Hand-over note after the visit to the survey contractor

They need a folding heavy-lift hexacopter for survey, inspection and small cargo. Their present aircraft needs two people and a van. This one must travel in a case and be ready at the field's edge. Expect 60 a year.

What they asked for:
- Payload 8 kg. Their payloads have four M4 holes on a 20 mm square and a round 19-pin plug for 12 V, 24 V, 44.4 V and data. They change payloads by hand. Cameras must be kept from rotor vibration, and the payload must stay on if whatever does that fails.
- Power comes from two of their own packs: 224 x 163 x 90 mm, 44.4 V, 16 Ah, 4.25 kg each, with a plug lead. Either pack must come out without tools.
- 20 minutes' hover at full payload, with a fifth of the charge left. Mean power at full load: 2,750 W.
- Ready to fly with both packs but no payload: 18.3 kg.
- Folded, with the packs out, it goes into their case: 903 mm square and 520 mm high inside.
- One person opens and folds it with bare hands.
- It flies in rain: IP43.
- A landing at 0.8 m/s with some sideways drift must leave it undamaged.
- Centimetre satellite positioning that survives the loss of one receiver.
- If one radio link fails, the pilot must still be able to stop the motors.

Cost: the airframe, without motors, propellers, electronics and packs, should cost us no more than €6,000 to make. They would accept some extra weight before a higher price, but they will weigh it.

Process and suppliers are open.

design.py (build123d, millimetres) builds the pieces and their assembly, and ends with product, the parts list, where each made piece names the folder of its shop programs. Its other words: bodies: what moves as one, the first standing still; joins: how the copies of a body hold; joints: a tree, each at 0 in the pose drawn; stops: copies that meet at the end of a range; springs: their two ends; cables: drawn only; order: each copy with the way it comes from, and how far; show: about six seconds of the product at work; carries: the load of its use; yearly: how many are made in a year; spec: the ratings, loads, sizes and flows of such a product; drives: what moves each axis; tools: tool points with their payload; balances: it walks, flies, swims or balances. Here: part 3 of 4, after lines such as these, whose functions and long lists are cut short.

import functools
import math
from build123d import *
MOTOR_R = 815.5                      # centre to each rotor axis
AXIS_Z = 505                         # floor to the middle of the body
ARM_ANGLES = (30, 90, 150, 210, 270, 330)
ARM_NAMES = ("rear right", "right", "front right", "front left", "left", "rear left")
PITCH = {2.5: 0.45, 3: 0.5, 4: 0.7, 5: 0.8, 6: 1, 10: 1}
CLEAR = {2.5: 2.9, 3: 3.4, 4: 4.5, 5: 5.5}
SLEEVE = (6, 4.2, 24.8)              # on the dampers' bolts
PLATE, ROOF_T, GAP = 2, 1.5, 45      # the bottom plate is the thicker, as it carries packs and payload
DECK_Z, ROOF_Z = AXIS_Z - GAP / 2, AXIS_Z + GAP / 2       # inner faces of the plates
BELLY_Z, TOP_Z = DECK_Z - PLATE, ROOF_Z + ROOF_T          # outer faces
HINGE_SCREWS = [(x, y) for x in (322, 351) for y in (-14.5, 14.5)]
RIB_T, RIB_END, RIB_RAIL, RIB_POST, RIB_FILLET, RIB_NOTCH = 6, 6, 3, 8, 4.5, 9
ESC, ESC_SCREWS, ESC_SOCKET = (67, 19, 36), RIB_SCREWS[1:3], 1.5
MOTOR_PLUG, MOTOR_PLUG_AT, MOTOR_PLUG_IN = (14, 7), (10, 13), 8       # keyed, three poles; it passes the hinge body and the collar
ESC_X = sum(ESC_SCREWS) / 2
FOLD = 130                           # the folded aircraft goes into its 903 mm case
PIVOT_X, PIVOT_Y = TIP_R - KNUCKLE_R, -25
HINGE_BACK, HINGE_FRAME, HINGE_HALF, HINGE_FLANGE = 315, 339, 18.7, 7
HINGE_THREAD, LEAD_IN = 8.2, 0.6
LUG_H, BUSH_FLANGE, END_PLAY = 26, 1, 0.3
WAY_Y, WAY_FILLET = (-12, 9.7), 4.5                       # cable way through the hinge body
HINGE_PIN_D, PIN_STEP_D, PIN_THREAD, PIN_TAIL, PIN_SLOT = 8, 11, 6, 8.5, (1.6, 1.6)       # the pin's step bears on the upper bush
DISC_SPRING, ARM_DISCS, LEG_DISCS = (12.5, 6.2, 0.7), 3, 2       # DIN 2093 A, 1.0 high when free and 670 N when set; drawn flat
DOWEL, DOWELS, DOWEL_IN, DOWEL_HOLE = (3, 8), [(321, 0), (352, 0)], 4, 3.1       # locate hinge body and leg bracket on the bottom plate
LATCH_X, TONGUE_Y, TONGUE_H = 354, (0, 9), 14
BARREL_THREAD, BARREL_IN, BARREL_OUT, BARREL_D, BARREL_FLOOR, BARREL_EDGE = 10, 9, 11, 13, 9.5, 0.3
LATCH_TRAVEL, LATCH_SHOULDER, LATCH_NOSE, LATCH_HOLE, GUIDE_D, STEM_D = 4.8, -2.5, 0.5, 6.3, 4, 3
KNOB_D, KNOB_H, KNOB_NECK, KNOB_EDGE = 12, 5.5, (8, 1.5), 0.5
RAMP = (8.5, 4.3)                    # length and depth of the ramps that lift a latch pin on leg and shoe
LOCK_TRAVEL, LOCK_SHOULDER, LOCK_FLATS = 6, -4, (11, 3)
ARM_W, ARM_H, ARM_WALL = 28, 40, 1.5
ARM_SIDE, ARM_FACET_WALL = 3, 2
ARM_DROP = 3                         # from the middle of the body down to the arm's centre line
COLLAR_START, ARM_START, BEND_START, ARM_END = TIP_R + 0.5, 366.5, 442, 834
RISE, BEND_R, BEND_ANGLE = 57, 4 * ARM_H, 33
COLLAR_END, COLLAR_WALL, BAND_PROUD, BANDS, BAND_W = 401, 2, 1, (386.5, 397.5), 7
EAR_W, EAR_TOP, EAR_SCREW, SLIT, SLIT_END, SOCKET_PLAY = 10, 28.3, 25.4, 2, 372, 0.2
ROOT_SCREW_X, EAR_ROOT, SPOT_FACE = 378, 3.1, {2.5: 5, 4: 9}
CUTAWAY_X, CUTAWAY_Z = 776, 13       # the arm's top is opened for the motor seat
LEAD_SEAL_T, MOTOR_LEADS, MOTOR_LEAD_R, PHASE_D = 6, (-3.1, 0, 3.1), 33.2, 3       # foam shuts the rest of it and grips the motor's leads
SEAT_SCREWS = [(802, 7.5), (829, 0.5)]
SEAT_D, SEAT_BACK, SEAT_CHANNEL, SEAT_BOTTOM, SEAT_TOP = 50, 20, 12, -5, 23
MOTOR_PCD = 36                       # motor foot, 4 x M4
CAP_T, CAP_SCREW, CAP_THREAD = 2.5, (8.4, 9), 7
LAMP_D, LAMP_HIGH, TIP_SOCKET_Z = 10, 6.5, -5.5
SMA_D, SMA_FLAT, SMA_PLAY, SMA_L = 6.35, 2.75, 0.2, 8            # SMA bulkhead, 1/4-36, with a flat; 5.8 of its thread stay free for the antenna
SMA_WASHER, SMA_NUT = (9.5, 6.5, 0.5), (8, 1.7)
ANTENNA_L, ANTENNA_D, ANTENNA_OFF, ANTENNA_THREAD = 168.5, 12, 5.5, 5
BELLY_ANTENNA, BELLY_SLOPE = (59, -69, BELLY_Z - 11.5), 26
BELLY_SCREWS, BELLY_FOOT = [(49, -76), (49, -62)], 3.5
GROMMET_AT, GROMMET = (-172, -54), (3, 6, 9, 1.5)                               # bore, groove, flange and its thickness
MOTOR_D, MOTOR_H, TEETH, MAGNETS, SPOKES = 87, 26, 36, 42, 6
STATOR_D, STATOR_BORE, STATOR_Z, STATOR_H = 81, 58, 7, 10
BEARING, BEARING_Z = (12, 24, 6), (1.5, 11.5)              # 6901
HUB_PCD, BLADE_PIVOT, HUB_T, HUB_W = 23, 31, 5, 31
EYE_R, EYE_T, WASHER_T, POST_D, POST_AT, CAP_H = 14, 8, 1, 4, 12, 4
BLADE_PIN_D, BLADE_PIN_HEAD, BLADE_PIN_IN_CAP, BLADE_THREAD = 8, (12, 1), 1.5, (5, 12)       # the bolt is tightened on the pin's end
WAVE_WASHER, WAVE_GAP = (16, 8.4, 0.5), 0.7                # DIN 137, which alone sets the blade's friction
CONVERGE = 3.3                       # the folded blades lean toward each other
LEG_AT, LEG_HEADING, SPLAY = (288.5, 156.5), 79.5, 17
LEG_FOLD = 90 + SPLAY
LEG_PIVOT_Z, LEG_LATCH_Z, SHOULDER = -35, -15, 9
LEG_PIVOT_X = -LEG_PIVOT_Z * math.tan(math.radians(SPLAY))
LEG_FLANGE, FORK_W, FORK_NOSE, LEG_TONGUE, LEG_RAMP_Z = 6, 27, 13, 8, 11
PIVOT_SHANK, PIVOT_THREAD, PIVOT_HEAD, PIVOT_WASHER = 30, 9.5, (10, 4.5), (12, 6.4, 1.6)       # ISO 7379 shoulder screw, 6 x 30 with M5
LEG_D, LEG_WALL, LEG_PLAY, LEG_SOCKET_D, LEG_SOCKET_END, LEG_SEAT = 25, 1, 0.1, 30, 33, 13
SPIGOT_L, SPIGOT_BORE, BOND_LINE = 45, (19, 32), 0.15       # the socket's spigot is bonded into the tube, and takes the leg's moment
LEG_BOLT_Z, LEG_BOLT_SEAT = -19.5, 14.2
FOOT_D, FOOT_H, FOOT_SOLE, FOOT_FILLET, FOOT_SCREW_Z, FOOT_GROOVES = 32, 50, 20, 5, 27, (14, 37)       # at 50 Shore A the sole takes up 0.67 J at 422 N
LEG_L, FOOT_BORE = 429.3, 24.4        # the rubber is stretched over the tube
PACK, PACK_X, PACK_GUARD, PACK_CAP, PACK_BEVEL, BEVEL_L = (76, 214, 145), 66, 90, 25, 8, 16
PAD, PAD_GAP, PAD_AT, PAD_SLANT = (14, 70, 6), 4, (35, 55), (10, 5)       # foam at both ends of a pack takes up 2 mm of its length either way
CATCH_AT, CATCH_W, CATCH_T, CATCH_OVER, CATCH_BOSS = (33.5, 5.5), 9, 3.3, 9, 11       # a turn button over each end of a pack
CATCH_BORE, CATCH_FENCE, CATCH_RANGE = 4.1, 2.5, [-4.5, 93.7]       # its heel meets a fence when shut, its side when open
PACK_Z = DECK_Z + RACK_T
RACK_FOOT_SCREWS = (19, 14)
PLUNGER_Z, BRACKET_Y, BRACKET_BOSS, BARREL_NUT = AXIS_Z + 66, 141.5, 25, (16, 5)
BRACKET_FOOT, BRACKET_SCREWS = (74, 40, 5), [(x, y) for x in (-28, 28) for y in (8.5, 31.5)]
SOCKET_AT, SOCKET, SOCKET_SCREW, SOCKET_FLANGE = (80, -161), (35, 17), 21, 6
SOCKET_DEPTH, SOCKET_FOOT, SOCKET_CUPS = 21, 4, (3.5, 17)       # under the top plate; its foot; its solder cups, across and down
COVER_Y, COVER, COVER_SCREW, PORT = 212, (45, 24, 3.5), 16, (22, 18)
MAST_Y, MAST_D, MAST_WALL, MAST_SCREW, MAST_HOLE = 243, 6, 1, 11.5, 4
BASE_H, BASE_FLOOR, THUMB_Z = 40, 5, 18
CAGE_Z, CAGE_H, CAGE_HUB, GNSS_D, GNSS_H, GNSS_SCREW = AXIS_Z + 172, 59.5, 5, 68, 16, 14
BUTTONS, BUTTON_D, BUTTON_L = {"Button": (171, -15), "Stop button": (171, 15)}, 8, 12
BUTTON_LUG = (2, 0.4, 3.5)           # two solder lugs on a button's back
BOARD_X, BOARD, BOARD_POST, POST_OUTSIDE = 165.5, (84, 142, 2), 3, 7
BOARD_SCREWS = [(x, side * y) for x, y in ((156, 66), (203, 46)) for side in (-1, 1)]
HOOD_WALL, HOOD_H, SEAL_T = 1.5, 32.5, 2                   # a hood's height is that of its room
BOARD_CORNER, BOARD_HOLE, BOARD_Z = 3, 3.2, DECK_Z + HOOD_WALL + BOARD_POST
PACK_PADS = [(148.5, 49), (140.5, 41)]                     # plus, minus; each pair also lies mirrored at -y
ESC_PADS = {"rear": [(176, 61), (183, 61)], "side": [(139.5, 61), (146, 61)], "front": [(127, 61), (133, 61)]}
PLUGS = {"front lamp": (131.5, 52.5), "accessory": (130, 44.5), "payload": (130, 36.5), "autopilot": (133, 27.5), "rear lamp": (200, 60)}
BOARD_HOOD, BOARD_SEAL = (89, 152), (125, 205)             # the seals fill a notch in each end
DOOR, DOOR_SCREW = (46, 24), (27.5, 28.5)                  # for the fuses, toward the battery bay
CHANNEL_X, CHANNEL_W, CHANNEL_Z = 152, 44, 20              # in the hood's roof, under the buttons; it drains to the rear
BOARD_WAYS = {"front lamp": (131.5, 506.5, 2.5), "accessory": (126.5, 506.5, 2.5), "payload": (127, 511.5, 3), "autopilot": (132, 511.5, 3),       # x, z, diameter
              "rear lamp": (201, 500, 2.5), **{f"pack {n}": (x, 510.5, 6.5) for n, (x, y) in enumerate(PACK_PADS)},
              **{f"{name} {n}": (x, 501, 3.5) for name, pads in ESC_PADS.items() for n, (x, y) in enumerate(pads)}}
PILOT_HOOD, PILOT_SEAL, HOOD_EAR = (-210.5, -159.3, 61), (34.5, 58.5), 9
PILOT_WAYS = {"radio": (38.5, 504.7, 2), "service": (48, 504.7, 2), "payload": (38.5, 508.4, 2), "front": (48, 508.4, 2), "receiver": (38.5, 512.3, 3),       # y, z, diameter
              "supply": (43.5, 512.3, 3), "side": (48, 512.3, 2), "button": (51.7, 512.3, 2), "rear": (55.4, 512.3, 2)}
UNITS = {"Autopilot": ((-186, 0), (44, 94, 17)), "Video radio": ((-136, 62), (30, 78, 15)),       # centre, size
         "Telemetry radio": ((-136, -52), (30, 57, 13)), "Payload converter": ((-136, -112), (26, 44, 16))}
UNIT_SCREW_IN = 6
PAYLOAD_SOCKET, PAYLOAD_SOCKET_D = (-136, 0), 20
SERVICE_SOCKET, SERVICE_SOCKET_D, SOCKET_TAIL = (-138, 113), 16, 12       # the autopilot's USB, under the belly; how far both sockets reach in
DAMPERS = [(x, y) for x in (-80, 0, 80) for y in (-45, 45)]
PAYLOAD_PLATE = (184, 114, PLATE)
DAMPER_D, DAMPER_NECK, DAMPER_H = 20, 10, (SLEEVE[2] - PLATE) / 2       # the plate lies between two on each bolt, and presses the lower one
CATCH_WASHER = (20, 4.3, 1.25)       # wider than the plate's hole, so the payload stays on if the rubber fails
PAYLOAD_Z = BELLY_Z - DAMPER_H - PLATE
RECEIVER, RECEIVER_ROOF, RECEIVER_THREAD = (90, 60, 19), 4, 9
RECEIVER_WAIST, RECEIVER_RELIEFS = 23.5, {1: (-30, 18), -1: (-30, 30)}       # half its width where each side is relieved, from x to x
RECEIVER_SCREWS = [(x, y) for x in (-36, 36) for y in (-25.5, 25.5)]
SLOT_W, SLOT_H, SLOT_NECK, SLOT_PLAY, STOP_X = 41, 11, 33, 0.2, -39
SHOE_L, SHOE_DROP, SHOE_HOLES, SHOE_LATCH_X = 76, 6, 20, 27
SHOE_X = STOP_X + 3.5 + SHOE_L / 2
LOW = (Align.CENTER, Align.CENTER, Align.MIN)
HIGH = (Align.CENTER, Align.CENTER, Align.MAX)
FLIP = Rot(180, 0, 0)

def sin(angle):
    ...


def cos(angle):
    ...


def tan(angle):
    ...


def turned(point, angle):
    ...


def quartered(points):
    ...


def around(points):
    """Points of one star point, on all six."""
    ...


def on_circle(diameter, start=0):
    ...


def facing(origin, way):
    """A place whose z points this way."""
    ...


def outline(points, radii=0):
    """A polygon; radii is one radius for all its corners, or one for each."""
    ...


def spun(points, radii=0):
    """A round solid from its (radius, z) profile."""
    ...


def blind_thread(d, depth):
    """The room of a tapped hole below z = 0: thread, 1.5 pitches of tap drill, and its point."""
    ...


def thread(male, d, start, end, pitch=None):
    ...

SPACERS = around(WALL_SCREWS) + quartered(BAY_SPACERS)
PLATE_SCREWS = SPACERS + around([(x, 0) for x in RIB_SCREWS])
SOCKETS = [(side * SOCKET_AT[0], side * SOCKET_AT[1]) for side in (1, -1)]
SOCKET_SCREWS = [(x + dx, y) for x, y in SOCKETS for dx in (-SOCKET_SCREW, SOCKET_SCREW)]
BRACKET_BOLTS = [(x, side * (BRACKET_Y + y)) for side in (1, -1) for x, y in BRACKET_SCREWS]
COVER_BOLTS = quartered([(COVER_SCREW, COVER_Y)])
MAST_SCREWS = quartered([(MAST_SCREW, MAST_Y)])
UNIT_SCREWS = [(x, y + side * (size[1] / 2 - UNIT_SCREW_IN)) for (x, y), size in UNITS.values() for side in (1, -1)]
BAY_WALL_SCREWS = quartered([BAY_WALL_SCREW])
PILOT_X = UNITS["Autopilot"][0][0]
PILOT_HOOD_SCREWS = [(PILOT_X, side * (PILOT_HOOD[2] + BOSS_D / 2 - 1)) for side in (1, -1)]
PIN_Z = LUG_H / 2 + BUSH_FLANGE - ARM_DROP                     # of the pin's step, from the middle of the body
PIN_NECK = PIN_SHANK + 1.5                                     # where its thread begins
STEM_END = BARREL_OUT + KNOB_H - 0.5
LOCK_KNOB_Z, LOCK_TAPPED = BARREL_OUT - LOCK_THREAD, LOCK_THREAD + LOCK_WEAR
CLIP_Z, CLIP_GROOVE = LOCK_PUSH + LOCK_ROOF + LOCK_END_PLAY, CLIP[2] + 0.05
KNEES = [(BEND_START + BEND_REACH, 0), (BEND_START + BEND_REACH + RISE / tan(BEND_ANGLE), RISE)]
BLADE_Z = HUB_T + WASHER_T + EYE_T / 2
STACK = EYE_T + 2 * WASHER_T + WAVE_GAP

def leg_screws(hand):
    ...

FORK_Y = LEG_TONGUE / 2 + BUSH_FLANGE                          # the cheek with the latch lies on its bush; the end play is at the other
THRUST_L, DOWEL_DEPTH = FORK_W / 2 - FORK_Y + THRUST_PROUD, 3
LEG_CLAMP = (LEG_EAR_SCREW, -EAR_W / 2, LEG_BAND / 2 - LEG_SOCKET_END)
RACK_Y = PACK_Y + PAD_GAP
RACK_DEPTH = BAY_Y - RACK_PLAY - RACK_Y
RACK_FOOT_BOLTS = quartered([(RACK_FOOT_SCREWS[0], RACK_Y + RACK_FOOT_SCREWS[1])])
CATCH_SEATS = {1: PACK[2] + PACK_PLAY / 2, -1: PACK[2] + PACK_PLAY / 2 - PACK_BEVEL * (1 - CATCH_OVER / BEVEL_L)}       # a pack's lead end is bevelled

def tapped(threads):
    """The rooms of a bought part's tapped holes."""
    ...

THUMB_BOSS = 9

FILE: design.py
def unit_threads(name):
    y = UNITS[name][1][1] / 2 - UNIT_SCREW_IN
    return [thread(False, 3, (0, side * y, 0), (0, side * y, 7)) for side in (1, -1)]


def make_unit(name):
    """A cased unit with two rows of sockets at each end of its top."""
    width, length, height = UNITS[name][1]
    with BuildPart() as unit:
        with BuildSketch():
            RectangleRounded(width, length, 3)
        extrude(amount=height)
        chamfer(unit.faces().sort_by(Axis.Z)[-1].edges(), 1)
        if name == "Autopilot":                                # the cube with its three inertial units
            with Locations((0, 0, height)):
                Box(38, 38, 14, align=LOW)
            chamfer(unit.faces().sort_by(Axis.Z)[-1].edges(), 2)
        with Locations(*[(0, side * (length / 2 - y), height) for side in (1, -1) for y in (6, 13)]):
            Box(width - 12, 4, 1.5, align=HIGH, mode=Mode.SUBTRACT)
        add(tapped(unit_threads(name)), mode=Mode.SUBTRACT)
    return unit.part


def make_payload_socket():
    """z = 0 is the flange's face; the 19 contacts look along +z."""
    r = PAYLOAD_SOCKET_D / 2
    with BuildPart() as socket:
        add(spun([(0, -SOCKET_TAIL), (r, -SOCKET_TAIL), (r, 0), (r + 3, 0), (r + 3, 2), (r, 2), (r, 9), (r - 2, 9), (r - 2, 4), (0, 4)]))
        for radius, count in ((0, 1), (3, 6), (6, 12)):
            with Locations((0, 0, 4)), PolarLocations(radius, count):
                Hole(0.5, 3)
    return socket.part


def make_service_socket():
    """z = 0 is the flange's face; drawn with its sealing cap on."""
    r = SERVICE_SOCKET_D / 2
    with BuildPart() as socket:
        add(spun([(0, -SOCKET_TAIL), (r, -SOCKET_TAIL), (r, 0), (r + 2.5, 0), (r + 2.5, 2), (r, 2), (r, 2.5), (r + 1.5, 2.5), (r + 1.5, 9), (0, 9)], [0] * 8 + [1, 0]))
        with Locations((0, 0, 2.5)), PolarLocations(r + 2, 12):
            Cylinder(1, 6.5, align=LOW, mode=Mode.SUBTRACT)
    return socket.part


# ---------------------------------------------------------------- payload mount

def make_damper():
    """One half of a mount; its neck centres the plate, which lies on z = 0."""
    r, bore, neck = DAMPER_D / 2, SLEEVE[0] / 2, DAMPER_NECK / 2
    return spun([(bore, -PLATE / 2), (neck, -PLATE / 2), (neck, 0), (r, 0), (r - 2, DAMPER_H / 2), (r, DAMPER_H), (bore, DAMPER_H)], [0, 0, 0, 0, 8, 0, 0])


def make_payload_plate():
    length, width, thickness = PAYLOAD_PLATE
    with BuildPart() as plate:
        with BuildSketch():
            RectangleRounded(length, width, 12)
            with Locations(*quartered([(40, width / 2)])):
                RectangleRounded(54, 44, 10, mode=Mode.SUBTRACT)
            with Locations((length / 2, 0), (-length / 2, 0)):
                RectangleRounded(70, 44, 14, mode=Mode.SUBTRACT)
            RectangleRounded(56, 30, 6, mode=Mode.SUBTRACT)
            for d, holes in ((CLEAR[4], [*RECEIVER_SCREWS, (STOP_X, 0)]), (DAMPER_NECK, DAMPERS)):
                with Locations(*holes):
                    Circle(d / 2, mode=Mode.SUBTRACT)
        extrude(amount=thickness)
    return plate.part


SLOT_Z = -RECEIVER_ROOF - SLOT_H / 2


def make_receiver():
    """Hangs under the payload plate from z = 0, with a T-slot along x."""
    length, width, height = RECEIVER
    with BuildPart() as receiver:
        with BuildSketch():
            RectangleRounded(length, width, 4)
            with Locations((4, 0)):
                RectangleRounded(length - 32, SLOT_NECK - 4, 6.5, mode=Mode.SUBTRACT)
            for side, (a, b) in RECEIVER_RELIEFS.items():
                with Locations(((a + b) / 2, side * (RECEIVER_WAIST + width / 2))):
                    RectangleRounded(b - a, width, 6.5, mode=Mode.SUBTRACT)
        extrude(amount=-height)
        with Locations((0, 0, -RECEIVER_ROOF)):
            Box(length, SLOT_W, SLOT_H, align=HIGH, mode=Mode.SUBTRACT)
            Box(length, SLOT_NECK, height, align=HIGH, mode=Mode.SUBTRACT)
        with Locations(*RECEIVER_SCREWS):
            add(blind_thread(4, RECEIVER_THREAD), mode=Mode.SUBTRACT)
        with Locations((STOP_X, 0)):
            Hole(4 / 2)
        with Locations(facing((SHOE_LATCH_X, width / 2, SLOT_Z), (0, 1, 0))):
            Hole(BARREL_THREAD / 2, width / 2 - SLOT_W / 2 + 1)
    return receiver.part


def make_shoe():
    """The payload's half of the quick release, which clicks in either way round; z = 0 is the middle of its head."""
    x, y = SHOE_L / 2, SLOT_W / 2 - SLOT_PLAY
    half = [(x - RAMP[0], -y), (x, RAMP[1] - y), (x, y - RAMP[1]), (x - RAMP[0], y)]
    with BuildPart() as shoe:
        extrude(outline(half + [(-a, -b) for a, b in half]), SLOT_H / 2 - SLOT_PLAY / 2, both=True)
        chamfer(shoe.faces().sort_by(Axis.Z)[-1].edges(), LEAD_IN)
        Box(SHOE_L, SLOT_NECK - 1, SLOT_H / 2 + SHOE_DROP, align=HIGH)
        with Locations(*quartered([(SHOE_HOLES / 2, SHOE_HOLES / 2)])):
            Hole(4 / 2)
        with BuildSketch():
            Circle(8)
            with Locations((24.5, 0), (-24.5, 0)):
                RectangleRounded(17, 20, 4.5)
        extrude(amount=SLOT_H + SHOE_DROP, both=True, mode=Mode.SUBTRACT)
        with Locations(*[facing((side * (SHOE_LATCH_X - SHOE_X), side * y, 0), (0, side, 0)) for side in (1, -1)]):
            CounterSinkHole(LATCH_HOLE / 2, LATCH_HOLE / 2 + 0.3, y, 90)
    return shoe.part


# ---------------------------------------------------------------- where everything goes, in the order of assembly

places, bodies = {}, {"frame": []}
joins, joints, stops, springs, drives, cables = [], [], [], [], [], []
UP, DOWN = (0, 0, 1), (0, 0, -1)


def point(place, local=(0, 0, 0)):
    return [round(v, 3) for v in (place * Pos(local)).position]


def way(place, local=UP):
    return [round(v, 5) for v in (place * Pos(local)).position - place.position]


def put(piece, spots, body="frame", come=UP, travel=20):
    """Adds copies of a piece, and gives their step; come is the way they come from, seen from the first."""
    spots, known = spots if isinstance(spots, list) else [spots], places.setdefault(piece, [])
    names = [f"{piece}-{len(known) + k + 1}" for k in range(len(spots))]
    known += spots
    bodies.setdefault(body, []).extend(names)
    return {"put": names, "from": way(spots[0], come), "travel": travel}


def last(piece):
    return f"{piece}-{len(places[piece])}"


def together(*steps):
    """The parts of one bought unit go in at once."""
    return {**steps[0], "put": [name for step in steps for name in step["put"]]}


def aside(name, steps, direction, travel):
    """Built on the bench, then fitted as one."""
    return [{"group": name, "steps": [{"put": steps[0]["put"]}, *steps[1:]]}, {"put": ["@" + name], "from": list(direction), "travel": travel}]


def above(points, z):
    return [Pos(x, y, z) for x, y in points]


def below(points, z):
    return [Pos(x, y, z) * FLIP for x, y in points]


def bushes(piece, eye, lug, thickness, body):
    """One pressed in from each side of a lug, whose middle lies at this place."""
    steps = [put(piece, lug * side * Pos(0, 0, thickness / 2), body, travel=10) for side in (Location(), FLIP)]
    joins.extend([step["put"][0], last(eye), "press"] for step in steps)
    return steps


def disc_springs(seat, count):
    """Nested on a seat, so that their forces add."""
    return [put("Disc spring", seat * Pos(0, 0, k * DISC_SPRING[2]), travel=12) for k in range(count)]


def latch(name, at, star=False):
    """A sprung pin in its barrel; its knob pulls it out along z."""
    steps = [put("Latch barrel", at), put("Latch spring", at * Pos(0, 0, LATCH_SHOULDER), come=DOWN), put("Latch pin", at, name, DOWN, 32)]
    if star:
        knob = [put("Star knob", at * Pos(0, 0, BARREL_OUT), name), put("Insert", at * Pos(0, 0, BARREL_OUT) * FLIP, name, travel=8)]
        joins.append([last("Insert"), last("Star knob"), "press"])       # set in with heat
        steps += aside(name + " knob", knob, way(at), 12)
    else:
        steps.append(put("Latch knob", at * Pos(0, 0, BARREL_OUT), name, travel=10))
    # The round pin also turns in its barrel: a star knob, once pulled, is given a quarter turn to stay out
    joints.append({"name": name, "type": "slide", "on": "frame", "moves": name, "at": point(at), "axis": way(at), "range": [0, LATCH_TRAVEL]})
    stops.append({"joint": name, "at": 0, "between": [last("Insert" if star else "Latch knob"), last("Latch barrel")]})
    stops.append({"joint": name, "at": LATCH_TRAVEL, "between": [last("Latch pin"), last("Latch barrel")]})
    springs.append({"copy": last("Latch spring"), "from": ["frame", point(at, (0, 0, BARREL_FLOOR))], "to": [name, point(at, (0, 0, LATCH_SHOULDER))]})
    return aside(name + " unit", steps, way(at), 45 if star else 20)


LOCK_OPEN = 360 * LOCK_TRAVEL / PITCH[BARREL_THREAD]


def lock(name, at):
    """The pin clicks in as a latch's does, and the knob, screwed down, then clamps the arm; screwed back, it jacks the taper out by the clip."""
    steps = [put("Lock barrel", at), put("Lock spring", at * Pos(0, 0, LOCK_SHOULDER), come=DOWN), put("Lock pin", at, name, DOWN, 32),
             put("Lock knob", at * Pos(0, 0, LOCK_KNOB_Z), name, travel=18), put("Lock clip", at * Pos(0, 0, CLIP_Z), name, (-1, 0, 0), 8)]
    joints.append({"name": name, "type": "screw", "on": "frame", "moves": name, "at": point(at), "axis": way(at), "pitch": PITCH[BARREL_THREAD], "range": [0, LOCK_OPEN]})
    stops.extend({"joint": name, "at": value, "between": [last("Lock pin"), last(stop)]} for value, stop in ((0, "Arm collar"), (LOCK_OPEN, "Lock barrel")))
    springs.append({"copy": last("Lock spring"), "from": ["frame", point(at, (0, 0, BARREL_FLOOR))], "to": [name, point(at, (0, 0, LOCK_SHOULDER))]})
    return aside(name + " unit", steps, way(at), 20)


def star_point(angle):
    return Rot(0, 0, angle) * Pos(0, 0, AXIS_Z)


def arm_place(angle):
    return star_point(angle) * Pos(0, 0, -ARM_DROP)


def rotor_place(angle):
    return arm_place(angle) * Pos(MOTOR_R, 0, RISE + SEAT_TOP)


def esc_side(angle):
    """The speed controllers are mirrored from left to right; this is the sign of their y in the star point."""
    return -1 if angle < 180 else 1


def antenna(at, body, lean=0):
    """The antenna seats on the socket's end, clear of the nut."""
    return [put("Antenna socket", at, body, DOWN), put("Antenna washer", at, body, travel=10), put("Antenna nut", at * Pos(0, 0, SMA_WASHER[2]), body, travel=10),
            put("Antenna", at * Pos(0, 0, SMA_L - ANTENNA_THREAD) * Rot(0, 0, lean), body, travel=10)]


def fit_arm(k):
    angle, name = ARM_ANGLES[k], ARM_NAMES[k]
    at, arm, rotor = arm_place(angle), f"{name} arm", f"{name} rotor"
    pivot, motor, end = at * Pos(PIVOT_X, PIVOT_Y), rotor_place(angle), at * Pos(ARM_END, 0, RISE)
    side, hinge, outward = ARM_W / 2 + COLLAR_WALL, f"Hinge body-{k + 1}", (1, 0, 0)
    steps = [put("Arm", at, arm)]
    for y in (1, -1):                                          # pressed in from inside, over a horn
        nut = at * facing((ROOT_SCREW_X, y * (ARM_W / 2 - ARM_SIDE), 0), (0, -y, 0))
        steps.append({"put": put("Root nut", nut, arm)["put"], "path": [way(nut, (0, 0, 3)), way(at, (-20, 0, 0))]})
        joins.append([last("Root nut"), last("Arm"), "press"])
    steps.append(put("Lead seal", motor * Pos(0, 0, CUTAWAY_Z - SEAT_TOP), arm, travel=12))
    joins.append([last("Lead seal"), last("Arm"), "glue"])

    drive = [put("Motor seat", motor * Pos(0, 0, -SEAT_TOP), arm),
             together(*[put(piece, motor, arm) for piece in ("Motor base", "Motor stator", "Motor windings")],
                      put("Motor bearing", [motor * Pos(0, 0, z) for z in BEARING_Z], arm),
                      *[put(piece, motor, rotor) for piece in ("Motor bell", "Motor magnets", "Motor shaft")]),
             put("Motor screw", [motor * spot for spot in below(on_circle(MOTOR_PCD), CUTAWAY_Z - SEAT_TOP)], arm, travel=35)]
    steps += aside(f"{name} drive", drive, UP, 30)
    steps += [put("Seat screw", [at * facing((x, y * ARM_W / 2, RISE + z), (0, y, 0)) for x, z in SEAT_SCREWS], arm) for y in (1, -1)]

    def on_cap(z, y=0):
        return end * Plane((CAP_T, y, z), x_dir=DOWN, z_dir=outward).location

    piece = {"front": "Front cap", "rear": "Rear cap"}.get(name.split()[0], "Side cap")
    cap = [put(piece, end, arm)]
    if piece != "Rear cap":
        cap += antenna(on_cap(TIP_SOCKET_Z), arm)
    if piece != "Side cap":
        lamp, z = ("Green lamp", LAMP_HIGH) if piece == "Front cap" else ("Red lamp", TIP_SOCKET_Z)
        cap.append(put(lamp, on_cap(z), arm))
        joins.append([last(lamp), last(piece), "glue"])
    steps += aside(f"{name} cap", cap, way(at, outward), 20)
    steps.append(put("Cap screw", [on_cap(CAP_SCREW[1], y * CAP_SCREW[0]) for y in (1, -1)], arm))

    # The leads are drawn through the open tube first, and the collar is threaded over them; the motor's plug also passes the fitted collar in a straight line
    steps += [*aside(f"{name} collar", [put("Arm collar", at, arm), *bushes("Arm bush", "Arm collar", pivot, LUG_H, arm)], way(at, (-1, 0, 0)), 45),
              put("Collar screw", [at * facing((x, EAR_W / 2, z), (0, 1, 0)) for x in BANDS for z in (EAR_SCREW, -EAR_SCREW)], arm),
              *[put("Root screw", at * facing((ROOT_SCREW_X, y * side, 0), (0, y, 0)), arm, travel=12) for y in (1, -1)]]
    joins.append([last("Arm collar"), last("Arm"), "clamp"])

    under = pivot * Pos(0, 0, ARM_DROP - GAP / 2) * FLIP
    steps = [*aside(arm, steps, way(at, outward), 40), put("Hinge pin", pivot * Pos(0, 0, ARM_DROP + PIN_Z), travel=60),
             *disc_springs(under, ARM_DISCS), put("Hinge nut", under * Pos(0, 0, ARM_DISCS * DISC_SPRING[2]), travel=12),
             *lock(f"{name} latch", at * facing((LATCH_X, HINGE_HALF, 0), (0, 1, 0)))]
    # The six arms fold together like an iris, as one alone would meet its open neighbour.
    # The lock clamps each open on its land, with no play. Folded, it is held by friction: the disc springs press both bush flanges with 2 kN, which gives 3 N m, or 6.5 N at the motor.
    ahead = {ARM_NAMES[k - 2]: 84, ARM_NAMES[k - 1]: 120}
    joints.append({"name": f"{name} fold", "type": "hinge", "on": "frame", "moves": arm, "at": point(pivot), "axis": DOWN, "range": [0, FOLD],
                   "after": {**{f"{each} latch": LOCK_OPEN for each in (name, *ahead)}, **{f"{each} fold": value for each, value in ahead.items()}},
                   "holds_by": [last("Lock pin"), last("Arm collar")]})
    stops.extend({"joint": f"{name} fold", "at": value, "between": [last("Arm collar"), hinge]} for value in (0, FOLD))
    # Motor and propeller are balanced to G6.3
    joints.append({"name": rotor, "type": "hinge", "on": arm, "moves": rotor, "at": point(motor), "axis": UP if k % 2 else DOWN})
    drives.append({"joint": rotor, "by": [last("Motor stator"), last("Motor magnets")], "rated": 2.0, "peak": 2.75, "speed": 4440 * 6, "brake": False})
    return steps


OPEN = 90 + CONVERGE                                           # from folded to flying


def fit_propeller(k):
    name, blade = ARM_NAMES[k], "CCW blade" if k % 2 else "CW blade"
    hub, rotor = rotor_place(ARM_ANGLES[k]) * Pos(0, 0, MOTOR_H), f"{name} rotor"
    bolts = [(0, BLADE_PIVOT), (0, -BLADE_PIVOT)]

    def on_bolts(piece, z):
        return put(piece, [hub * spot for spot in above(bolts, z)], rotor)

    steps = [together(put("Propeller hub", hub, rotor), on_bolts("Blade pin", 0)), put("Hub screw", [hub * spot for spot in above(on_circle(HUB_PCD, 45), HUB_T)], rotor),
             on_bolts("Blade washer", HUB_T)]
    for n, side in sorted(((1, 1), (2, -1)), reverse=bool(k % 2)):       # the lower blade first
        body, at = f"{name} blade {n}", hub * Pos(0, side * BLADE_PIVOT, BLADE_Z) * Rot(0, 0, 180 + side * CONVERGE)
        steps.append(put(blade, at, body))
        joints.append({"name": body, "type": "hinge", "on": rotor, "moves": body, "at": point(at), "axis": (0, 0, -side), "range": [0, 2 * OPEN],
                       "holds_by": [f"Blade washer-{4 * k + n}", last(blade)]})
        stops.extend({"joint": body, "at": value, "between": [last(blade), last("Propeller hub")]} for value in (0, 2 * OPEN))
    return steps + [on_bolts("Blade washer", HUB_T + WASHER_T + EYE_T), on_bolts("Wave washer", HUB_T + STACK - WAVE_GAP), put("Hub cap", hub * Pos(0, 0, HUB_T + STACK), rotor),
                    on_bolts("Blade bolt", HUB_T + STACK + CAP_H)]


LEGS = {"rear right": (1, 1), "front right": (-1, 1), "front left": (-1, -1), "rear left": (1, -1)}       # signs of x and y


def leg_place(name):
    """The place of a leg's bracket."""
    a, b = LEGS[name]
    heading = math.degrees(math.atan2(b * sin(LEG_HEADING), a * cos(LEG_HEADING)))
    return Pos(a * LEG_AT[0], b * LEG_AT[1], BELLY_Z) * Rot(0, 0, heading), "Leg bracket A" if a == b else "Leg bracket B"


def fit_leg_bracket(name):
    """Its screws also hold the hinge body above it."""
    at, bracket = leg_place(name)
    return [put(bracket, at, come=DOWN), put("Bracket screw", [at * spot for spot in below(leg_screws(math.prod(LEGS[name])), -LEG_FLANGE)], travel=50)]


def fit_leg(name):
    (at, piece), leg = leg_place(name), f"{name} leg"
    bracket = f"{piece}-{1 if name.endswith('right') else 2}"
    socket = at * Pos(LEG_PIVOT_X, 0, LEG_PIVOT_Z) * Rot(0, -SPLAY, 0)
    pivot = socket * Plane((0, 0, 0), x_dir=UP, z_dir=(0, 1, 0)).location
    tube = socket * Pos(0, 0, -LEG_SEAT - LEG_L)
    foot = tube * Pos(0, 0, -FOOT_SOLE)
    parts = [put("Leg socket", socket, leg), *bushes("Bush", "Leg socket", pivot, LEG_TONGUE, leg),
             *aside(f"{leg} tube", [put("Leg tube", tube, leg), put("Leg collar", socket, leg, travel=25)], way(socket, DOWN), SPIGOT_L + 5),
             put("Collar screw", socket * facing(LEG_CLAMP, (0, -1, 0)), leg),
             put("Leg bolt", socket * facing((0, -LEG_BOLT_SEAT, LEG_BOLT_Z), (0, -1, 0)), leg, travel=40),
             put("Cross nut", socket * facing((0, LEG_BOLT_SEAT, LEG_BOLT_Z), (0, 1, 0)), leg, travel=10),
             put("Foot", foot, leg, DOWN, 45), *[put("Foot screw", foot * facing((x * FOOT_D / 2, 0, FOOT_SCREW_Z), (x, 0, 0)), leg) for x in (1, -1)]]
    joins.extend([[last("Leg socket"), last("Leg tube"), "glue"], [last("Leg collar"), last("Leg tube"), "clamp"]])
    seat, back = pivot * Pos(0, 0, FORK_Y + THRUST_L), pivot * Pos(0, 0, -FORK_W / 2) * FLIP
    steps = [*aside(leg, parts, way(socket, DOWN), 45), put("Thrust sleeve", pivot * Pos(0, 0, FORK_Y), travel=12), *disc_springs(seat, LEG_DISCS),
             put("Pivot screw", seat * Pos(0, 0, LEG_DISCS * DISC_SPRING[2]), travel=45), put("Pivot washer", back, travel=14),
             put("Pivot nut", back * Pos(0, 0, PIVOT_WASHER[2]), travel=12),
             *latch(f"{leg} latch", at * facing((LEG_PIVOT_X, -FORK_W / 2, LEG_LATCH_Z), (0, -1, 0)))]
    # The latch holds it open. Folded, it is held by friction, 1.7 N m against its weight's 0.3: the disc springs press both bush flanges with 1.3 kN
    joints.append({"name": leg, "type": "hinge", "on": "frame", "moves": leg, "at": point(pivot), "axis": way(pivot), "range": [0, LEG_FOLD], "lifted": True,
                   "after": {f"{leg} latch": LATCH_TRAVEL}, "holds_by": [last("Latch pin"), last("Leg socket")]})
    stops.extend({"joint": leg, "at": value, "between": [last("Leg socket"), bracket]} for value in (0, LEG_FOLD))
    return steps


def fit_payload_mount():
    at = Pos(0, 0, PAYLOAD_Z)
    mount = [put("Payload plate", at), put("Receiver", at, come=DOWN), put("Receiver screw", above(RECEIVER_SCREWS, PAYLOAD_Z + PAYLOAD_PLATE[2])),
             put("Stop screw", at * Pos(STOP_X, 0, -RECEIVER_ROOF) * FLIP, travel=25)]
    floor = BELLY_Z - SLEEVE[2]
    steps = [put("Damper bolt", above(DAMPERS, DECK_Z), travel=40), put("Spacer sleeve", above(DAMPERS, floor), come=DOWN, travel=40),
             put("Damper", above(DAMPERS, PAYLOAD_Z + PLATE), come=DOWN, travel=40), *aside("payload mount", mount, DOWN, 30), put("Damper", below(DAMPERS, PAYLOAD_Z), travel=30),
             put("Catch washer", below(DAMPERS, floor), travel=12), put("Cross nut", below(DAMPERS, floor - CATCH_WASHER[2]), travel=12),
             put("Payload shoe", at * Pos(SHOE_X, 0, SLOT_Z), "payload", (1, 0, 0), 100),
             *latch("payload latch", at * facing((SHOE_LATCH_X, RECEIVER[1] / 2, SLOT_Z), (0, 1, 0)))]
    joints.append({"name": "payload release", "type": "slide", "on": "frame", "moves": "payload", "at": point(at, (SHOE_X, 0, SLOT_Z)), "axis": (1, 0, 0),
                   "range": [0, 90], "comes_out": True, "after": {"payload latch": LATCH_TRAVEL}, "holds_by": [last("Latch pin"), "Payload shoe-1"]})
    stops.append({"joint": "payload release", "at": 0, "between": ["Payload shoe-1", "Stop screw-1"]})
    return steps


def hood(piece, at, seal, walls):
    """A hood with its two seals glued in."""
    steps = [put(piece, at), put(seal, [Plane((x, y, DECK_Z), x_dir=along, z_dir=Vector(along).cross(Vector(UP))).location for x, y, along in walls], come=(0, -1, 0), travel=40)]
    joins.extend([copy, last(piece), "glue"] for copy in steps[1]["put"])
    return steps

def fit_electronics():
    (length, width), rear = BOARD_HOOD, PILOT_HOOD[1]
    door = Plane((BOARD_X - length / 2, 0, DECK_Z), x_dir=(0, -1, 0), z_dir=(-1, 0, 0)).location
    board_hood = [*hood("Board hood", Pos(BOARD_X, 0, DECK_Z), "Board seal", [(0, y, (1, 0, 0)) for y in (width / 2, SEAL_T - width / 2)]), put("Fuse door", door, travel=5),
                  put("Door screw", [door * Pos(side * DOOR_SCREW[0], DOOR_SCREW[1], HOOD_WALL) for side in (1, -1)], travel=10)]
    pilot_hood = hood("Autopilot hood", Pos(0, 0, DECK_Z), "Autopilot seal", [(rear - SEAL_T, 0, (0, 1, 0)), (rear, 0, (0, -1, 0))])
    steps = [put("Board tray", Pos(BOARD_X, 0, DECK_Z)), put("Power board", Pos(BOARD_X, 0, BOARD_Z)), *aside("board hood", board_hood, UP, 40),
             put("Board screw", below(BOARD_SCREWS, BELLY_Z)), put("Grommet", Pos(*GROMMET_AT, BELLY_Z), travel=10),
             *[put(name, Pos(*centre, DECK_Z)) for name, (centre, size) in UNITS.items()], put("Unit screw", below(UNIT_SCREWS, BELLY_Z)),
             *aside("autopilot hood", pilot_hood, UP, 40), put("Bay wall", Pos(0, 0, DECK_Z), travel=50), put("Base screw", below(PILOT_HOOD_SCREWS + BAY_WALL_SCREWS, BELLY_Z)),
             put("Payload socket", Pos(*PAYLOAD_SOCKET, BELLY_Z) * FLIP), put("Payload socket nut", Pos(*PAYLOAD_SOCKET, DECK_Z)),
             put("Service socket", Pos(*SERVICE_SOCKET, BELLY_Z) * FLIP), put("Service socket nut", Pos(*SERVICE_SOCKET, DECK_Z)),
             put("Pack socket", [side * Pos(*SOCKET_AT, ROOF_Z) for side in SIDES.values()])]
    x, y, z = BELLY_ANTENNA
    socket = Plane(BELLY_ANTENNA, x_dir=DOWN, z_dir=(1, 0, 0)).location
    return steps + [*aside("belly antenna", [put("Antenna bracket", Pos(x, y, BELLY_Z)), *antenna(socket, "frame", BELLY_SLOPE - 90)], DOWN, 20),
                    put("Antenna bracket screw", above(BELLY_SCREWS, DECK_Z)), put("Lock nut", below(BELLY_SCREWS, BELLY_Z - BELLY_FOOT))]


def fit_frame():
    steps = []
    for angle, name in zip(ARM_ANGLES, ARM_NAMES):
        at = star_point(angle)
        esc = at * Pos(ESC_X, 0, 0) * (FLIP if esc_side(angle) > 0 else Location())
        steps += aside(f"{name} rib", [put("Rib", at), put("Speed controller", esc * Pos(0, -RIB_T / 2, 0), come=(0, -1, 0)),
                                       put("Controller screw", [esc * facing((x - ESC_X, RIB_T / 2, 0), (0, 1, 0)) for x in ESC_SCREWS])], UP, 50)
    steps += [put("Spacer", above(SPACERS, DECK_Z), travel=50), put("Plate screw", below(PLATE_SCREWS, BELLY_Z)),
              put("Side wall", [star_point(angle - 30) for angle in ARM_ANGLES], travel=50)]
    for angle, name in zip(ARM_ANGLES, ARM_NAMES):
        body = [put("Hinge body", star_point(angle)),
                put("Dowel", [star_point(angle) * spot for spot in above(DOWELS, DOWEL_IN - DOWEL[1] - GAP / 2)], come=DOWN, travel=8)]
        joins.extend([dowel, last("Hinge body"), "press"] for dowel in body[1]["put"])
        steps += aside(f"{name} hinge body", body, UP, 50)
    side_hinges = [turned(p, angle) for angle, name in zip(ARM_ANGLES, ARM_NAMES) if name not in LEGS for p in HINGE_SCREWS]
    return steps + [put("Hinge screw", below(side_hinges, BELLY_Z))]


SIDES = {"right": Location(), "left": Rot(0, 0, 180)}


def fit_top_plate():
    steps = [put("Top plate", Pos(0, 0, ROOF_Z)), put("Cover nut", below(COVER_BOLTS, ROOF_Z), travel=8),
             put("Plunger bracket", [side * Pos(0, BRACKET_Y, TOP_Z) for side in SIDES.values()]),
             *[put("Barrel nut", side * Pos(0, BRACKET_Y + BARREL_NUT[1], PLUNGER_Z) * Rot(90, 0, 0)) for side in SIDES.values()],
             put("Plunger bracket screw", above(BRACKET_BOLTS, TOP_Z + BRACKET_FOOT[2]), travel=60),
             put("Lock nut", below(BRACKET_BOLTS, ROOF_Z)),
             *[put(name, Pos(*at, TOP_Z)) for name, at in BUTTONS.items()], put("Button nut", below(BUTTONS.values(), ROOF_Z)),
             put("Mast base", above([(0, MAST_Y), (0, -MAST_Y)], TOP_Z)), put("Base screw", below(MAST_SCREWS, ROOF_Z))]
    joins.extend([nut, "Top plate-1", "press"] for nut in steps[1]["put"])
    return [*aside("top plate", steps, UP, 40), put("Plate screw", above(PLATE_SCREWS, TOP_Z)), put("Hinge screw", above(around(HINGE_SCREWS), TOP_Z)),
            put("Socket screw", above(SOCKET_SCREWS, TOP_Z))]


def fit_mast(k):
    side = (1, -1)[k]
    at = Pos(0, side * MAST_Y, 0)
    thumb = at * facing((-THUMB_BOSS, 0, TOP_Z + THUMB_Z), (-1, 0, 0))
    parts = [put("Receiver cage", at * Pos(0, 0, CAGE_Z)), put("Satellite receiver", at * Pos(0, 0, CAGE_Z + CAGE_H), travel=35),
             put("Head screw", [at * spot for spot in below([(GNSS_SCREW, 0), (-GNSS_SCREW, 0)], CAGE_Z + CAGE_H - 3)], travel=10),
             put("Mast", at * Pos(0, 0, TOP_Z + BASE_FLOOR), come=DOWN)]
    steps = [put("Short insert", thumb, travel=8), *aside(f"mast {k + 1}", parts, UP, 45),
             put("Thumb screw", thumb * Pos(0, 0, 8 + MAST_D / 2 - THUMB_BOSS), travel=12),
             put("Port cover", Pos(0, side * COVER_Y, TOP_Z)), put("Cover screw", above([(x, side * COVER_Y) for x in (COVER_SCREW, -COVER_SCREW)], TOP_Z + COVER[2]))]
    joins.extend([[last("Mast"), last("Receiver cage"), "glue"], [last("Short insert"), f"Mast base-{k + 1}", "press"]])
    return steps


def catch_seat(end, hand):
    return SIDES[end] * Pos(hand * CATCH_AT[0], RACK_Y + CATCH_AT[1], PACK_Z + CATCH_SEATS[hand])


def fit_pack(name, side, ends):
    """It drops into its cradles; a quarter turn of the catch at each end keeps it there, or lets it out by its strap."""
    pack, catches = f"{name} pack", {}
    steps = [put("Battery pack", side * Pos(PACK_X, 0, PACK_Z), pack, travel=160)]
    for end, hand in ends.items():
        seat, catch = catch_seat(end, hand), f"{pack} {end} catch"
        steps += [put("Pack catch", seat * Pos(0, 0, CATCH_T / 2) * Rot(0, 90 - 90 * hand, 0), catch, (0, 0, hand), 10),
                  put("Catch spring", seat * Pos(0, 0, CATCH_T), "rack", travel=10), put("Catch screw", seat, "rack", travel=15)]
        joints.append({"name": catch, "type": "hinge", "on": "rack", "moves": catch, "at": point(seat), "axis": (0, 0, -hand), "range": CATCH_RANGE,
                       "holds_by": [last("Catch spring"), last("Pack catch")]})
        stops.extend({"joint": catch, "at": value, "between": [last("Pack catch"), f"Rack end-{list(SIDES).index(end) + 1}"]} for value in CATCH_RANGE)
        catches[catch] = 90
    joints.append({"name": f"{pack} lift", "type": "slide", "on": "rack", "moves": pack, "at": point(side, (PACK_X, 0, PACK_Z)), "axis": UP, "range": [0, 160], "comes_out": True,
                   "after": catches, "holds_by": [last("Pack catch"), last("Battery pack")]})
    stops.append({"joint": f"{pack} lift", "at": 0, "between": [last("Battery pack"), "Rack floor-1"]})
    return steps


def fit_rack():
    steps = [put("Rack floor", Pos(0, 0, DECK_Z), "rack")]
    for name, side in SIDES.items():
        at = side * Pos(0, RACK_Y, PACK_Z)
        end = [put("Rack end", at, "rack"), put("Insert", [at * spot for spot in below([(x * RACK_FOOT_SCREWS[0], RACK_FOOT_SCREWS[1]) for x in (1, -1)], 0)], "rack", travel=8),
               put("Rack bush", at * facing((0, RACK_DEPTH, PLUNGER_Z - PACK_Z), (0, 1, 0)), "rack", travel=10),
               put("Insert", [catch_seat(name, hand) for hand in CATCH_SEATS], "rack", travel=8),
               put("Pack pad", [at * Pos(x * PAD_AT[0], 0, PAD_AT[1]) * Rot(90, 0, 0) for x in (1, -1)], "rack", travel=10)]
        joins.extend([copy, last("Rack end"), how] for step, how in zip(end[1:], ("press", "press", "press", "glue")) for copy in step["put"])
        steps += aside(f"{name} rack end", end, UP, 40)
    steps += [put("Rack foot screw", below(RACK_FOOT_BOLTS, DECK_Z), "rack"),
              *fit_pack("rear", SIDES["right"], {"right": 1, "left": -1}), *fit_pack("front", SIDES["left"], {"left": 1, "right": -1})]
    steps = aside("rack", steps, UP, 180)
    for name, side in SIDES.items():
        steps += latch(f"{name} plunger", side * facing((0, BRACKET_Y + BARREL_IN, PLUNGER_Z), (0, 1, 0)), star=True)
    joints.append({"name": "rack lift", "type": "slide", "on": "frame", "moves": "rack", "at": (0, 0, PACK_Z), "axis": UP, "range": [0, 120], "comes_out": True,
                   "after": {f"{name} plunger": LATCH_TRAVEL for name in SIDES}, "holds_by": [last("Latch pin"), last("Rack bush")]})
    stops.append({"joint": "rack lift", "at": 0, "between": ["Rack floor-1", "Bottom plate-1"]})
    return steps


order = [{"put": put("Bottom plate", Pos(0, 0, BELLY_Z))["put"]}, *fit_payload_mount(), *fit_electronics(), *fit_frame(),
         *[step for name in LEGS for step in fit_leg_bracket(name)], *[step for k in range(6) for step in fit_arm(k)], *[step for name in LEGS for step in fit_leg(name)],
         *fit_top_plate(), *fit_mast(0), *fit_mast(1), *[step for k in range(6) for step in fit_propeller(k)], *fit_rack()]


# ---------------------------------------------------------------- harness
# It is tied to the bay wall, spacers and ribs, taped under the belly, and sleeved where it passes a hinge; ties, tape, sleeves and plugs are left out

def cable(d, colour, *corners):
    """A cable through corners, rounded to 3.3 diameters. A corner is a point on the frame, or (body, point)."""
    corners = [(c[0], Vector(c[1])) if isinstance(c[0], str) else ("frame", Vector(c)) for c in corners]
    ways = [(b - a).normalized() for (_, a), (_, b) in zip(corners, corners[1:])]
    through = []
    for (body, at), before, after in zip(corners, ways[:1] + ways, ways + ways[-1:]):
        reach = 3.3 * d * tan(before.get_angle(after) / 2)
        ends = [(at - before * reach, before), (at + after * reach, after)] if reach > 0.1 else [(at, after)]
        through += [[body, [round(v, 2) for v in p], [round(v, 4) for v in w]] for p, w in ends]
    cables.append({"d": d, "finish": f"{colour} rubber", "through": through})


def in_arm(angle, *points):
    return [point(arm_place(angle), p) for p in points]


def along_arm(k, y, z, *tip):
    """Through the hinge, close to its pivot, and inside the arm, at y and z in its section."""
    angle, shift = ARM_ANGLES[k], -z * tan(BEND_ANGLE / 2)
    bends = []
    for (x, rise), side in zip(KNEES, (1, -1)):
        reach = (BEND_R - side * z) * tan(BEND_ANGLE / 4)
        first, second = (0, BEND_ANGLE)[::side]
        whole = (BEND_R - side * z) * tan(BEND_ANGLE / 2) - reach
        bends += [(x + shift - whole * cos(first), y, rise + z - whole * sin(first)), (x + shift + whole * cos(second), y, rise + z + whole * sin(second))]
    inside = in_arm(angle, (ARM_START, y, z), *bends, *[(x, across, RISE + up) for x, across, up in [(700, y, z), *tip]])
    return in_arm(angle, (HINGE_FRAME + 2, y, z)) + [(f"{ARM_NAMES[k]} arm", p) for p in inside]


PAD_Z = BOARD_Z + BOARD[2]
SOCKET_Z = BELLY_Z + SOCKET_TAIL
ESC_IN, ESC_OUT = ESC_X - ESC[0] / 2 + ESC_SOCKET, ESC_X + ESC[0] / 2 - MOTOR_PLUG_IN
LANES = [(122.5, 146.3), (127, 150.3)]                         # the inner and the outer way round the bay wall
PACK_LEAD_CORNERS = [(147, 164, 518.5), (144, 160, 510.5)]     # one over the other, between the spacers
PHASE_YS, PHASE_Z, LAMP_LEAD_Z, COAX_Z = (-9.2, -6, -2.8), 6, -8.5, -5.5       # in the hinge; the thin leads lie under the first phase
LOW_Z, HIGH_Z = 499, 524                                       # foot and crown of the thin leads' loops


def on_unit(name, x, y, z):
    """Out of a socket in the top of a unit, and up to z."""
    (a, b), size = UNITS[name]
    return [(a + x, b + y, DECK_Z + size[2] - 1.5), (a + x, b + y, z)]


def lay_side(side, rear, beside, front, radio):
    """The cables of the right or the left half."""
    def at(k, x, y, z):                                        # in star point k, with y counted toward its speed controller
        return point(star_point(ARM_ANGLES[k]), (x, -side * y, z - AXIS_Z))

    def here(*points):
        return [(x, side * y, z) for x, y, z in points]

    def lane(n, z, *ends):                                     # the corners of a lane: 1 behind, -1 in front
        return here(*[(end * LANES[n][0], LANES[n][1], z) for end in ends])

    def from_board(pad, name, lanes=None):                     # up from a pad or plug, through the hood's seal, and over to a lane
        x, z, d = BOARD_WAYS[name]
        out = BOARD_HOOD[1] / 2 + 3
        skew = [(x, out - 10, z)] if x != pad[0] else []
        return here((*pad, PAD_Z), (*pad, z), *skew, (x, out, z), *([] if lanes is None else [(LANES[lanes][0], out + 25, z)]))

    def from_pilot(name, x, row):                              # up from a socket, and through the hood's seal
        y, z, d = PILOT_WAYS[name]
        return on_unit("Autopilot", x, side * row, z) + here((PILOT_X + x + 13, y, z), (PILOT_HOOD[1] + 3, y, z))

    def rising(name, z):
        return here((-140, PILOT_WAYS[name][0], z))

    def loop(k, x, y, width, z):                               # takes up what folding draws through the hinge
        return [at(k, x, y, LOW_Z), at(k, x, y, HIGH_Z), at(k, x + width, y, HIGH_Z), at(k, x + width, y, AXIS_Z - ARM_DROP + z)]

    x, y = SOCKETS[side > 0]
    mouth, far = x + SOCKET[0] / 2 - ESC_SOCKET, UNITS[radio][1][1] / 2 - 13
    for n, (colour, across) in enumerate((("red", 9), ("black", 15))):
        z, pole = BOARD_WAYS[f"pack {n}"][1], abs(y) + SOCKET_CUPS[0] * (1 - 2 * n)
        cable(6.5, colour, *from_board(PACK_PADS[n], f"pack {n}"), *here(PACK_LEAD_CORNERS[n], (100, pole, z), (mouth, pole, z)))
        pad, z = ESC_PADS["rear"][n], BOARD_WAYS["rear 0"][1]
        cable(3.5, colour, *from_board(pad, f"rear {n}"), at(rear, (pad[0] - across / 2) / cos(30), across, z), at(rear, ESC_IN, across, z))
        pad, low = ESC_PADS["side"][n], z - 4.5
        cable(3.5, colour, *from_board(pad, f"side {n}"), *here((pad[0], 90, low), (LANES[n][0], 115 + 3 * n, low)), *lane(n, low, 1),
              at(beside, LANES[n][1], across, low), at(beside, ESC_IN, across, low))
        cable(3.5, colour, *from_board(ESC_PADS["front"][n], f"front {n}", n), *lane(n, z, 1), *here((-108 - 3 * n, LANES[n][1], z)),
              at(front, 193 + 4 * n, across, z), at(front, ESC_IN, across, z))

    z = PILOT_WAYS["front"][1]
    cable(2, "white", *from_pilot("front", 6, 41), *here((-148, PILOT_WAYS["front"][0], z)), at(front, 178, 12, z), at(front, ESC_IN, 12, z))
    cable(2, "white", *from_pilot("side", -5, 41), *rising("side", 517), *here((-LANES[0][0], PILOT_WAYS["side"][0], 517)), *lane(0, 517, -1),
          at(beside, LANES[0][1], 12, 517), at(beside, ESC_IN, 12, 517))
    cable(2, "white", *from_pilot("rear", -15, 41), *rising("rear", 521), *here((-LANES[1][0], PILOT_WAYS["rear"][0], 521)), *lane(1, 521, -1, 1),
          at(rear, (LANES[1][0] - 9) / cos(30), 18, 521), at(rear, 188, 18, 521), at(rear, 203, 15, 517), at(rear, ESC_IN, 15, 517))
    # A button's lead is parted at a plug in the hood's channel, under the window behind the button
    (x, y), low = BUTTONS["Stop button"], DECK_Z + CHANNEL_Z + 3.5
    cable(2, "grey", *from_pilot("button", -10, 41), *rising("button", 521), *here((-LANES[0][0], PILOT_WAYS["button"][0], 521)), *lane(0, 521, -1, 1),
          *here((LANES[0][0], 1.5, 521), (CHANNEL_X + 5, 1.5, 521), (CHANNEL_X + 5, 1.5, low), (x + 28, 1.5, low), (x + 28, y, low), (x, y, low), (x, y, TOP_Z - BUTTON_L - BUTTON_LUG[2])))
    # The receiver's lead is parted at a plug under the service port; a loop on each side lets the plug come up through the port, and the mast lift out
    cable(3, "black", *from_pilot("receiver", -6, 34), *rising("receiver", 525), *here((-LANES[0][0], PILOT_WAYS["receiver"][0], 525)), *lane(0, 525, -1),
          *here((-42, LANES[0][1], 525), (-42, 178, 525), (-42, 178, 490), (-22, 190, 490), (-22, 190, 523), (-6, 206, 523), (-6, 219, 523),
                (-22, MAST_Y, 523), (-22, MAST_Y, 490), (0, MAST_Y, 490), (0, MAST_Y, CAGE_Z + CAGE_H - 28)))
    y, z, d = PILOT_WAYS["supply"]
    cable(d, "black", *from_board(PLUGS["autopilot"], "autopilot", 1), *lane(1, BOARD_WAYS["autopilot"][1], 1, -1), *here((-LANES[1][0], y, z)), *from_pilot("supply", 0, 41)[::-1])
    cable(2, "grey", *from_pilot("radio", 9, 34), *on_unit(radio, -6, -side * far, PILOT_WAYS["radio"][1])[::-1])
    y, z, d = PILOT_WAYS["service"]                            # on the right USB to the service socket, on the left 5 V to the telemetry radio
    end = [(SERVICE_SOCKET[0], y, z), (*SERVICE_SOCKET, z), (*SERVICE_SOCKET, SOCKET_Z)] if side > 0 else [(-145, -y, z), *on_unit(radio, 4, far, z)[::-1]]
    cable(d, "black", *from_pilot("service", 11, 41), *end)

    # The right half feeds 12 V to the video radio and the payload socket, the left half 48 V to the payload converter and that socket
    (x, y), tail, z = PAYLOAD_SOCKET, SOCKET_Z, BOARD_WAYS["accessory"][1]
    unit, row = ("Video radio", far + 7) if side > 0 else ("Payload converter", 9)
    cable(2.5, "red", *from_board(PLUGS["accessory"], "accessory", 0), *lane(0, z, 1), *here((-106, LANES[0][1], z), (-LANES[0][0], 130, z)), *on_unit(unit, 4, row, z)[::-1])
    z = BOARD_WAYS["payload"][1]
    cable(3, "red", *from_board(PLUGS["payload"], "payload", 0), *lane(0, z, 1, -1), *here((-LANES[0][0], 25, z), (x + 5, 3, z), (x + 5, 3, tail)))
    y, z, d = PILOT_WAYS["payload"]
    cable(d, "blue", *from_pilot("payload", 4, 34), *here((-148, y, z), (x - 5, 3, z), (x - 5, 3, tail)))

    z, y = BOARD_WAYS["front lamp"][1], PHASE_YS[0]
    for k, lamp, start in ((rear, TIP_SOCKET_Z, [*from_board(PLUGS["rear lamp"], "rear lamp"), at(rear, 216.5, 27, LOW_Z)]),
                           (front, LAMP_HIGH, [*from_board(PLUGS["front lamp"], "front lamp", 1), *lane(1, z, 1), *here((-113, LANES[1][1], z)),
                                               at(front, 200, 27, z), at(front, 235, 27, LOW_Z)])):
        low = AXIS_Z - ARM_DROP + LAMP_LEAD_Z
        cable(2.5, "black", *start, *loop(k, 262, 27, 17, LAMP_LEAD_Z), at(k, 295, 27, low), at(k, 309, 21, low), at(k, 331, -side * y, low),
              *along_arm(k, y, LAMP_LEAD_Z, (745, y, LAMP_LEAD_Z), (786, -3, LAMP_LEAD_Z), (803, -3, lamp), (816, 0, lamp), (ARM_END - 9.5, 0, lamp)))
    row = abs(UNITS[radio][0][1]) + far
    for k, start in ((front, [*on_unit(radio, -7, side * far, 503), *here((-163, row, 503)), at(front, 195, -10, 503), at(front, 220, -8, LOW_Z)]),
                     (beside, [*on_unit(radio, 3, side * far, 517), *here((-LANES[1][0], row + 25, 517)), *lane(1, 517, -1), at(beside, LANES[1][1], -8, 517),
                               at(beside, 172, -8, 517), at(beside, 205, -8, LOW_Z)])):
        low = AXIS_Z - ARM_DROP + COAX_Z
        cable(2, "grey", *start, *loop(k, 266, -8, 14, COAX_Z), at(k, 318, -8, low), at(k, 333, -side * y, low),
              *along_arm(k, y, COAX_Z, (735, 3, COAX_Z), (803, 3, COAX_Z), (817, 0, TIP_SOCKET_Z), (ARM_END - 8, 0, TIP_SOCKET_Z)))
    # Each phase wire needs up to 44 mm for the fold, and has 52 in a loop just behind the hinge; it is gripped at the controller's plug and in the lead seal
    crown, foot, lead = AXIS_Z + MOTOR_PLUG_AT[1], AXIS_Z - 20, MOTOR_R - MOTOR_LEAD_R
    for k in (rear, beside, front):
        for n, (y, end) in enumerate(zip(PHASE_YS, MOTOR_LEADS)):
            across = RIB_T / 2 + MOTOR_PLUG_AT[0] + side * 4 * (1 - n)
            cable(PHASE_D, "black", at(k, ESC_OUT, across, crown), at(k, 290, across, crown), at(k, 290, across, foot), at(k, 311, across, foot),
                  at(k, 311, -side * y, crown), at(k, 327, -side * y, crown), at(k, 338, -side * y, AXIS_Z - ARM_DROP + PHASE_Z),
                  *along_arm(k, y, PHASE_Z, (760, end, 3), (lead, end, 3), (lead, end, SEAT_TOP + STATOR_Z - 3))[1:])


def lay_harness():
    lay_side(1, 0, 1, 2, "Video radio")
    lay_side(-1, 5, 4, 3, "Telemetry radio")
    x, y = PAYLOAD_SOCKET
    cable(3, "orange", *on_unit("Payload converter", -1.5, 16, 507), (x - 1.5, y - 7, 507), (x - 1.5, y - 7, SOCKET_Z))
    cable(3, "green", *on_unit("Video radio", 0, UNIT_SCREW_IN - UNITS["Video radio"][1][1] / 2, 507), (x, y + 7, 507), (x, y + 7, SOCKET_Z))       # the payload's video, by Ethernet
    (x, y, z), (a, b), flat = BELLY_ANTENNA, GROMMET_AT, BELLY_Z - 1.2
    cable(2, "grey", (x - CAP_T - 8, y, z), (x - 20, y, z), (x - 42, y, flat), (-100, y, flat), (-125, b, flat), (a + 28, b, flat), (a + 14, b, BELLY_Z - 8.5), (a, b, BELLY_Z - 8.5),
          (a, b, DECK_Z + 9), (a, -UNITS["Autopilot"][1][1] / 2, DECK_Z + 9))


lay_harness()


# ---------------------------------------------------------------- pieces

def made(folder, material, finish, **more):
    return {"folder": folder, "material": material, "finish": finish, **more}


def bought(name, finish, material, grams, **more):
    return {"bought": name, "finish": finish, "material": material, "grams": grams, **more}


def copies(piece, shape):
    return [place * shape for place in places[piece]]


SCREWS = {"Plate screw": ("ISO7380", 3, 8), "Hinge screw": ("ISO7380", 4, 8), "Bracket screw": ("ISO7380", 4, 14), "Root screw": ("ISO7380", 4, 8),
          "Collar screw": ("ISO4762", 2.5, 10), "Leg bolt": ("ISO7380", 4, 35), "Motor screw": ("ISO10642", 4, 16), "Seat screw": ("ISO7380", 3, 8),
          "Cap screw": ("ISO7380", 2.5, 8), "Hub screw": ("ISO7380", 3, 10), "Blade bolt": ("ISO7380", BLADE_THREAD[0], 12), "Controller screw": ("ISO7380", 3, 10),
          "Unit screw": ("ISO7380", 3, 8), "Socket screw": ("ISO7380", 3, 8), "Cover screw": ("ISO7380", 3, 8), "Antenna bracket screw": ("ISO7380", 3, 12), "Plunger bracket screw": ("ISO7380", 3, 12),
          "Head screw": ("ISO7380", 2.5, 8), "Receiver screw": ("ISO7380", 4, 10), "Stop screw": ("ISO4762", 4, 6), "Damper bolt": ("ISO7380", 4, 35),
          "Rack foot screw": ("ISO10642", 3, 8)}
TAPPING = {"Foot screw": 9.5, "Base screw": 9.5, "Board screw": 16, "Door screw": 6.5}
ALLOY, STRONG, STAINLESS, BRASS, BRONZE = "aluminium 6061-T6", "aluminium 7075-T6", "stainless steel 420", "brass C360", "phosphor bronze"
SHEET, ANODISED, MATT = "#26282b anodised", "#1b1c1e anodised", "#2a2b2d plastic"
HUB = "folding propeller hub with two 8 mm blade pins, 62 mm apart"
MOTOR = "brushless outrunner motor 8110, 100 rpm/V, 48 V 29 A, 36N42P"
BATTERY = "lithium polymer battery pack 12S 44.4 V 16 Ah 15C with protection board (BMS), thermistor and plug lead"
SMA_PITCH = 25.4 / 36

pieces = {
    "Top plate": made("top_plate", STRONG, SHEET),
    "Bottom plate": made("bottom_plate", STRONG, SHEET),
    "Side wall": made("side_wall", "ASA", MATT),
    "Bay wall": made("bay_wall", "PA12", MATT),
    "Spacer": made("spacer", ALLOY, ANODISED),
    "Rib": made("rib", ALLOY, ANODISED),
    "Hinge body": made("hinge_body", STRONG, ANODISED, threads=[thread(False, 10, (LATCH_X, HINGE_HALF, -ARM_DROP), (LATCH_X, WAY_Y[1], -ARM_DROP))]),
    "Arm collar": made("arm_collar", STRONG, ANODISED),
    "Hinge pin": made("hinge_pin", STAINLESS, "stainless steel", threads=[thread(True, PIN_THREAD, (0, 0, -PIN_NECK), (0, 0, -PIN_NECK - PIN_TAIL))]),
    "Arm bush": made("arm_bush", BRONZE, "bronze"),
    "Bush": made("bush", BRONZE, "bronze"),
    "Thrust sleeve": made("thrust_sleeve", BRONZE, "bronze"),
    "Latch barrel": made("latch_barrel", BRASS, "brass", threads=[thread(True, 10, (0, 0, -2), (0, 0, -BARREL_IN))]),
    "Latch pin": made("latch_pin", STAINLESS, "stainless steel", threads=[thread(True, 3, (0, 0, BARREL_OUT), (0, 0, STEM_END))]),
    "Latch spring": made("latch_spring", "stainless steel 304", "stainless steel"),
    "Latch knob": made("latch_knob", BRASS, "brass", threads=[thread(False, 3, (0, 0, 0), (0, 0, KNOB_H))]),
    "Lock barrel": made("lock_barrel", BRASS, "brass", threads=[thread(True, BARREL_THREAD, (0, 0, -2), (0, 0, -BARREL_IN)),
                                                                thread(True, BARREL_THREAD, (0, 0, LOCK_KNOB_Z), (0, 0, BARREL_OUT))]),
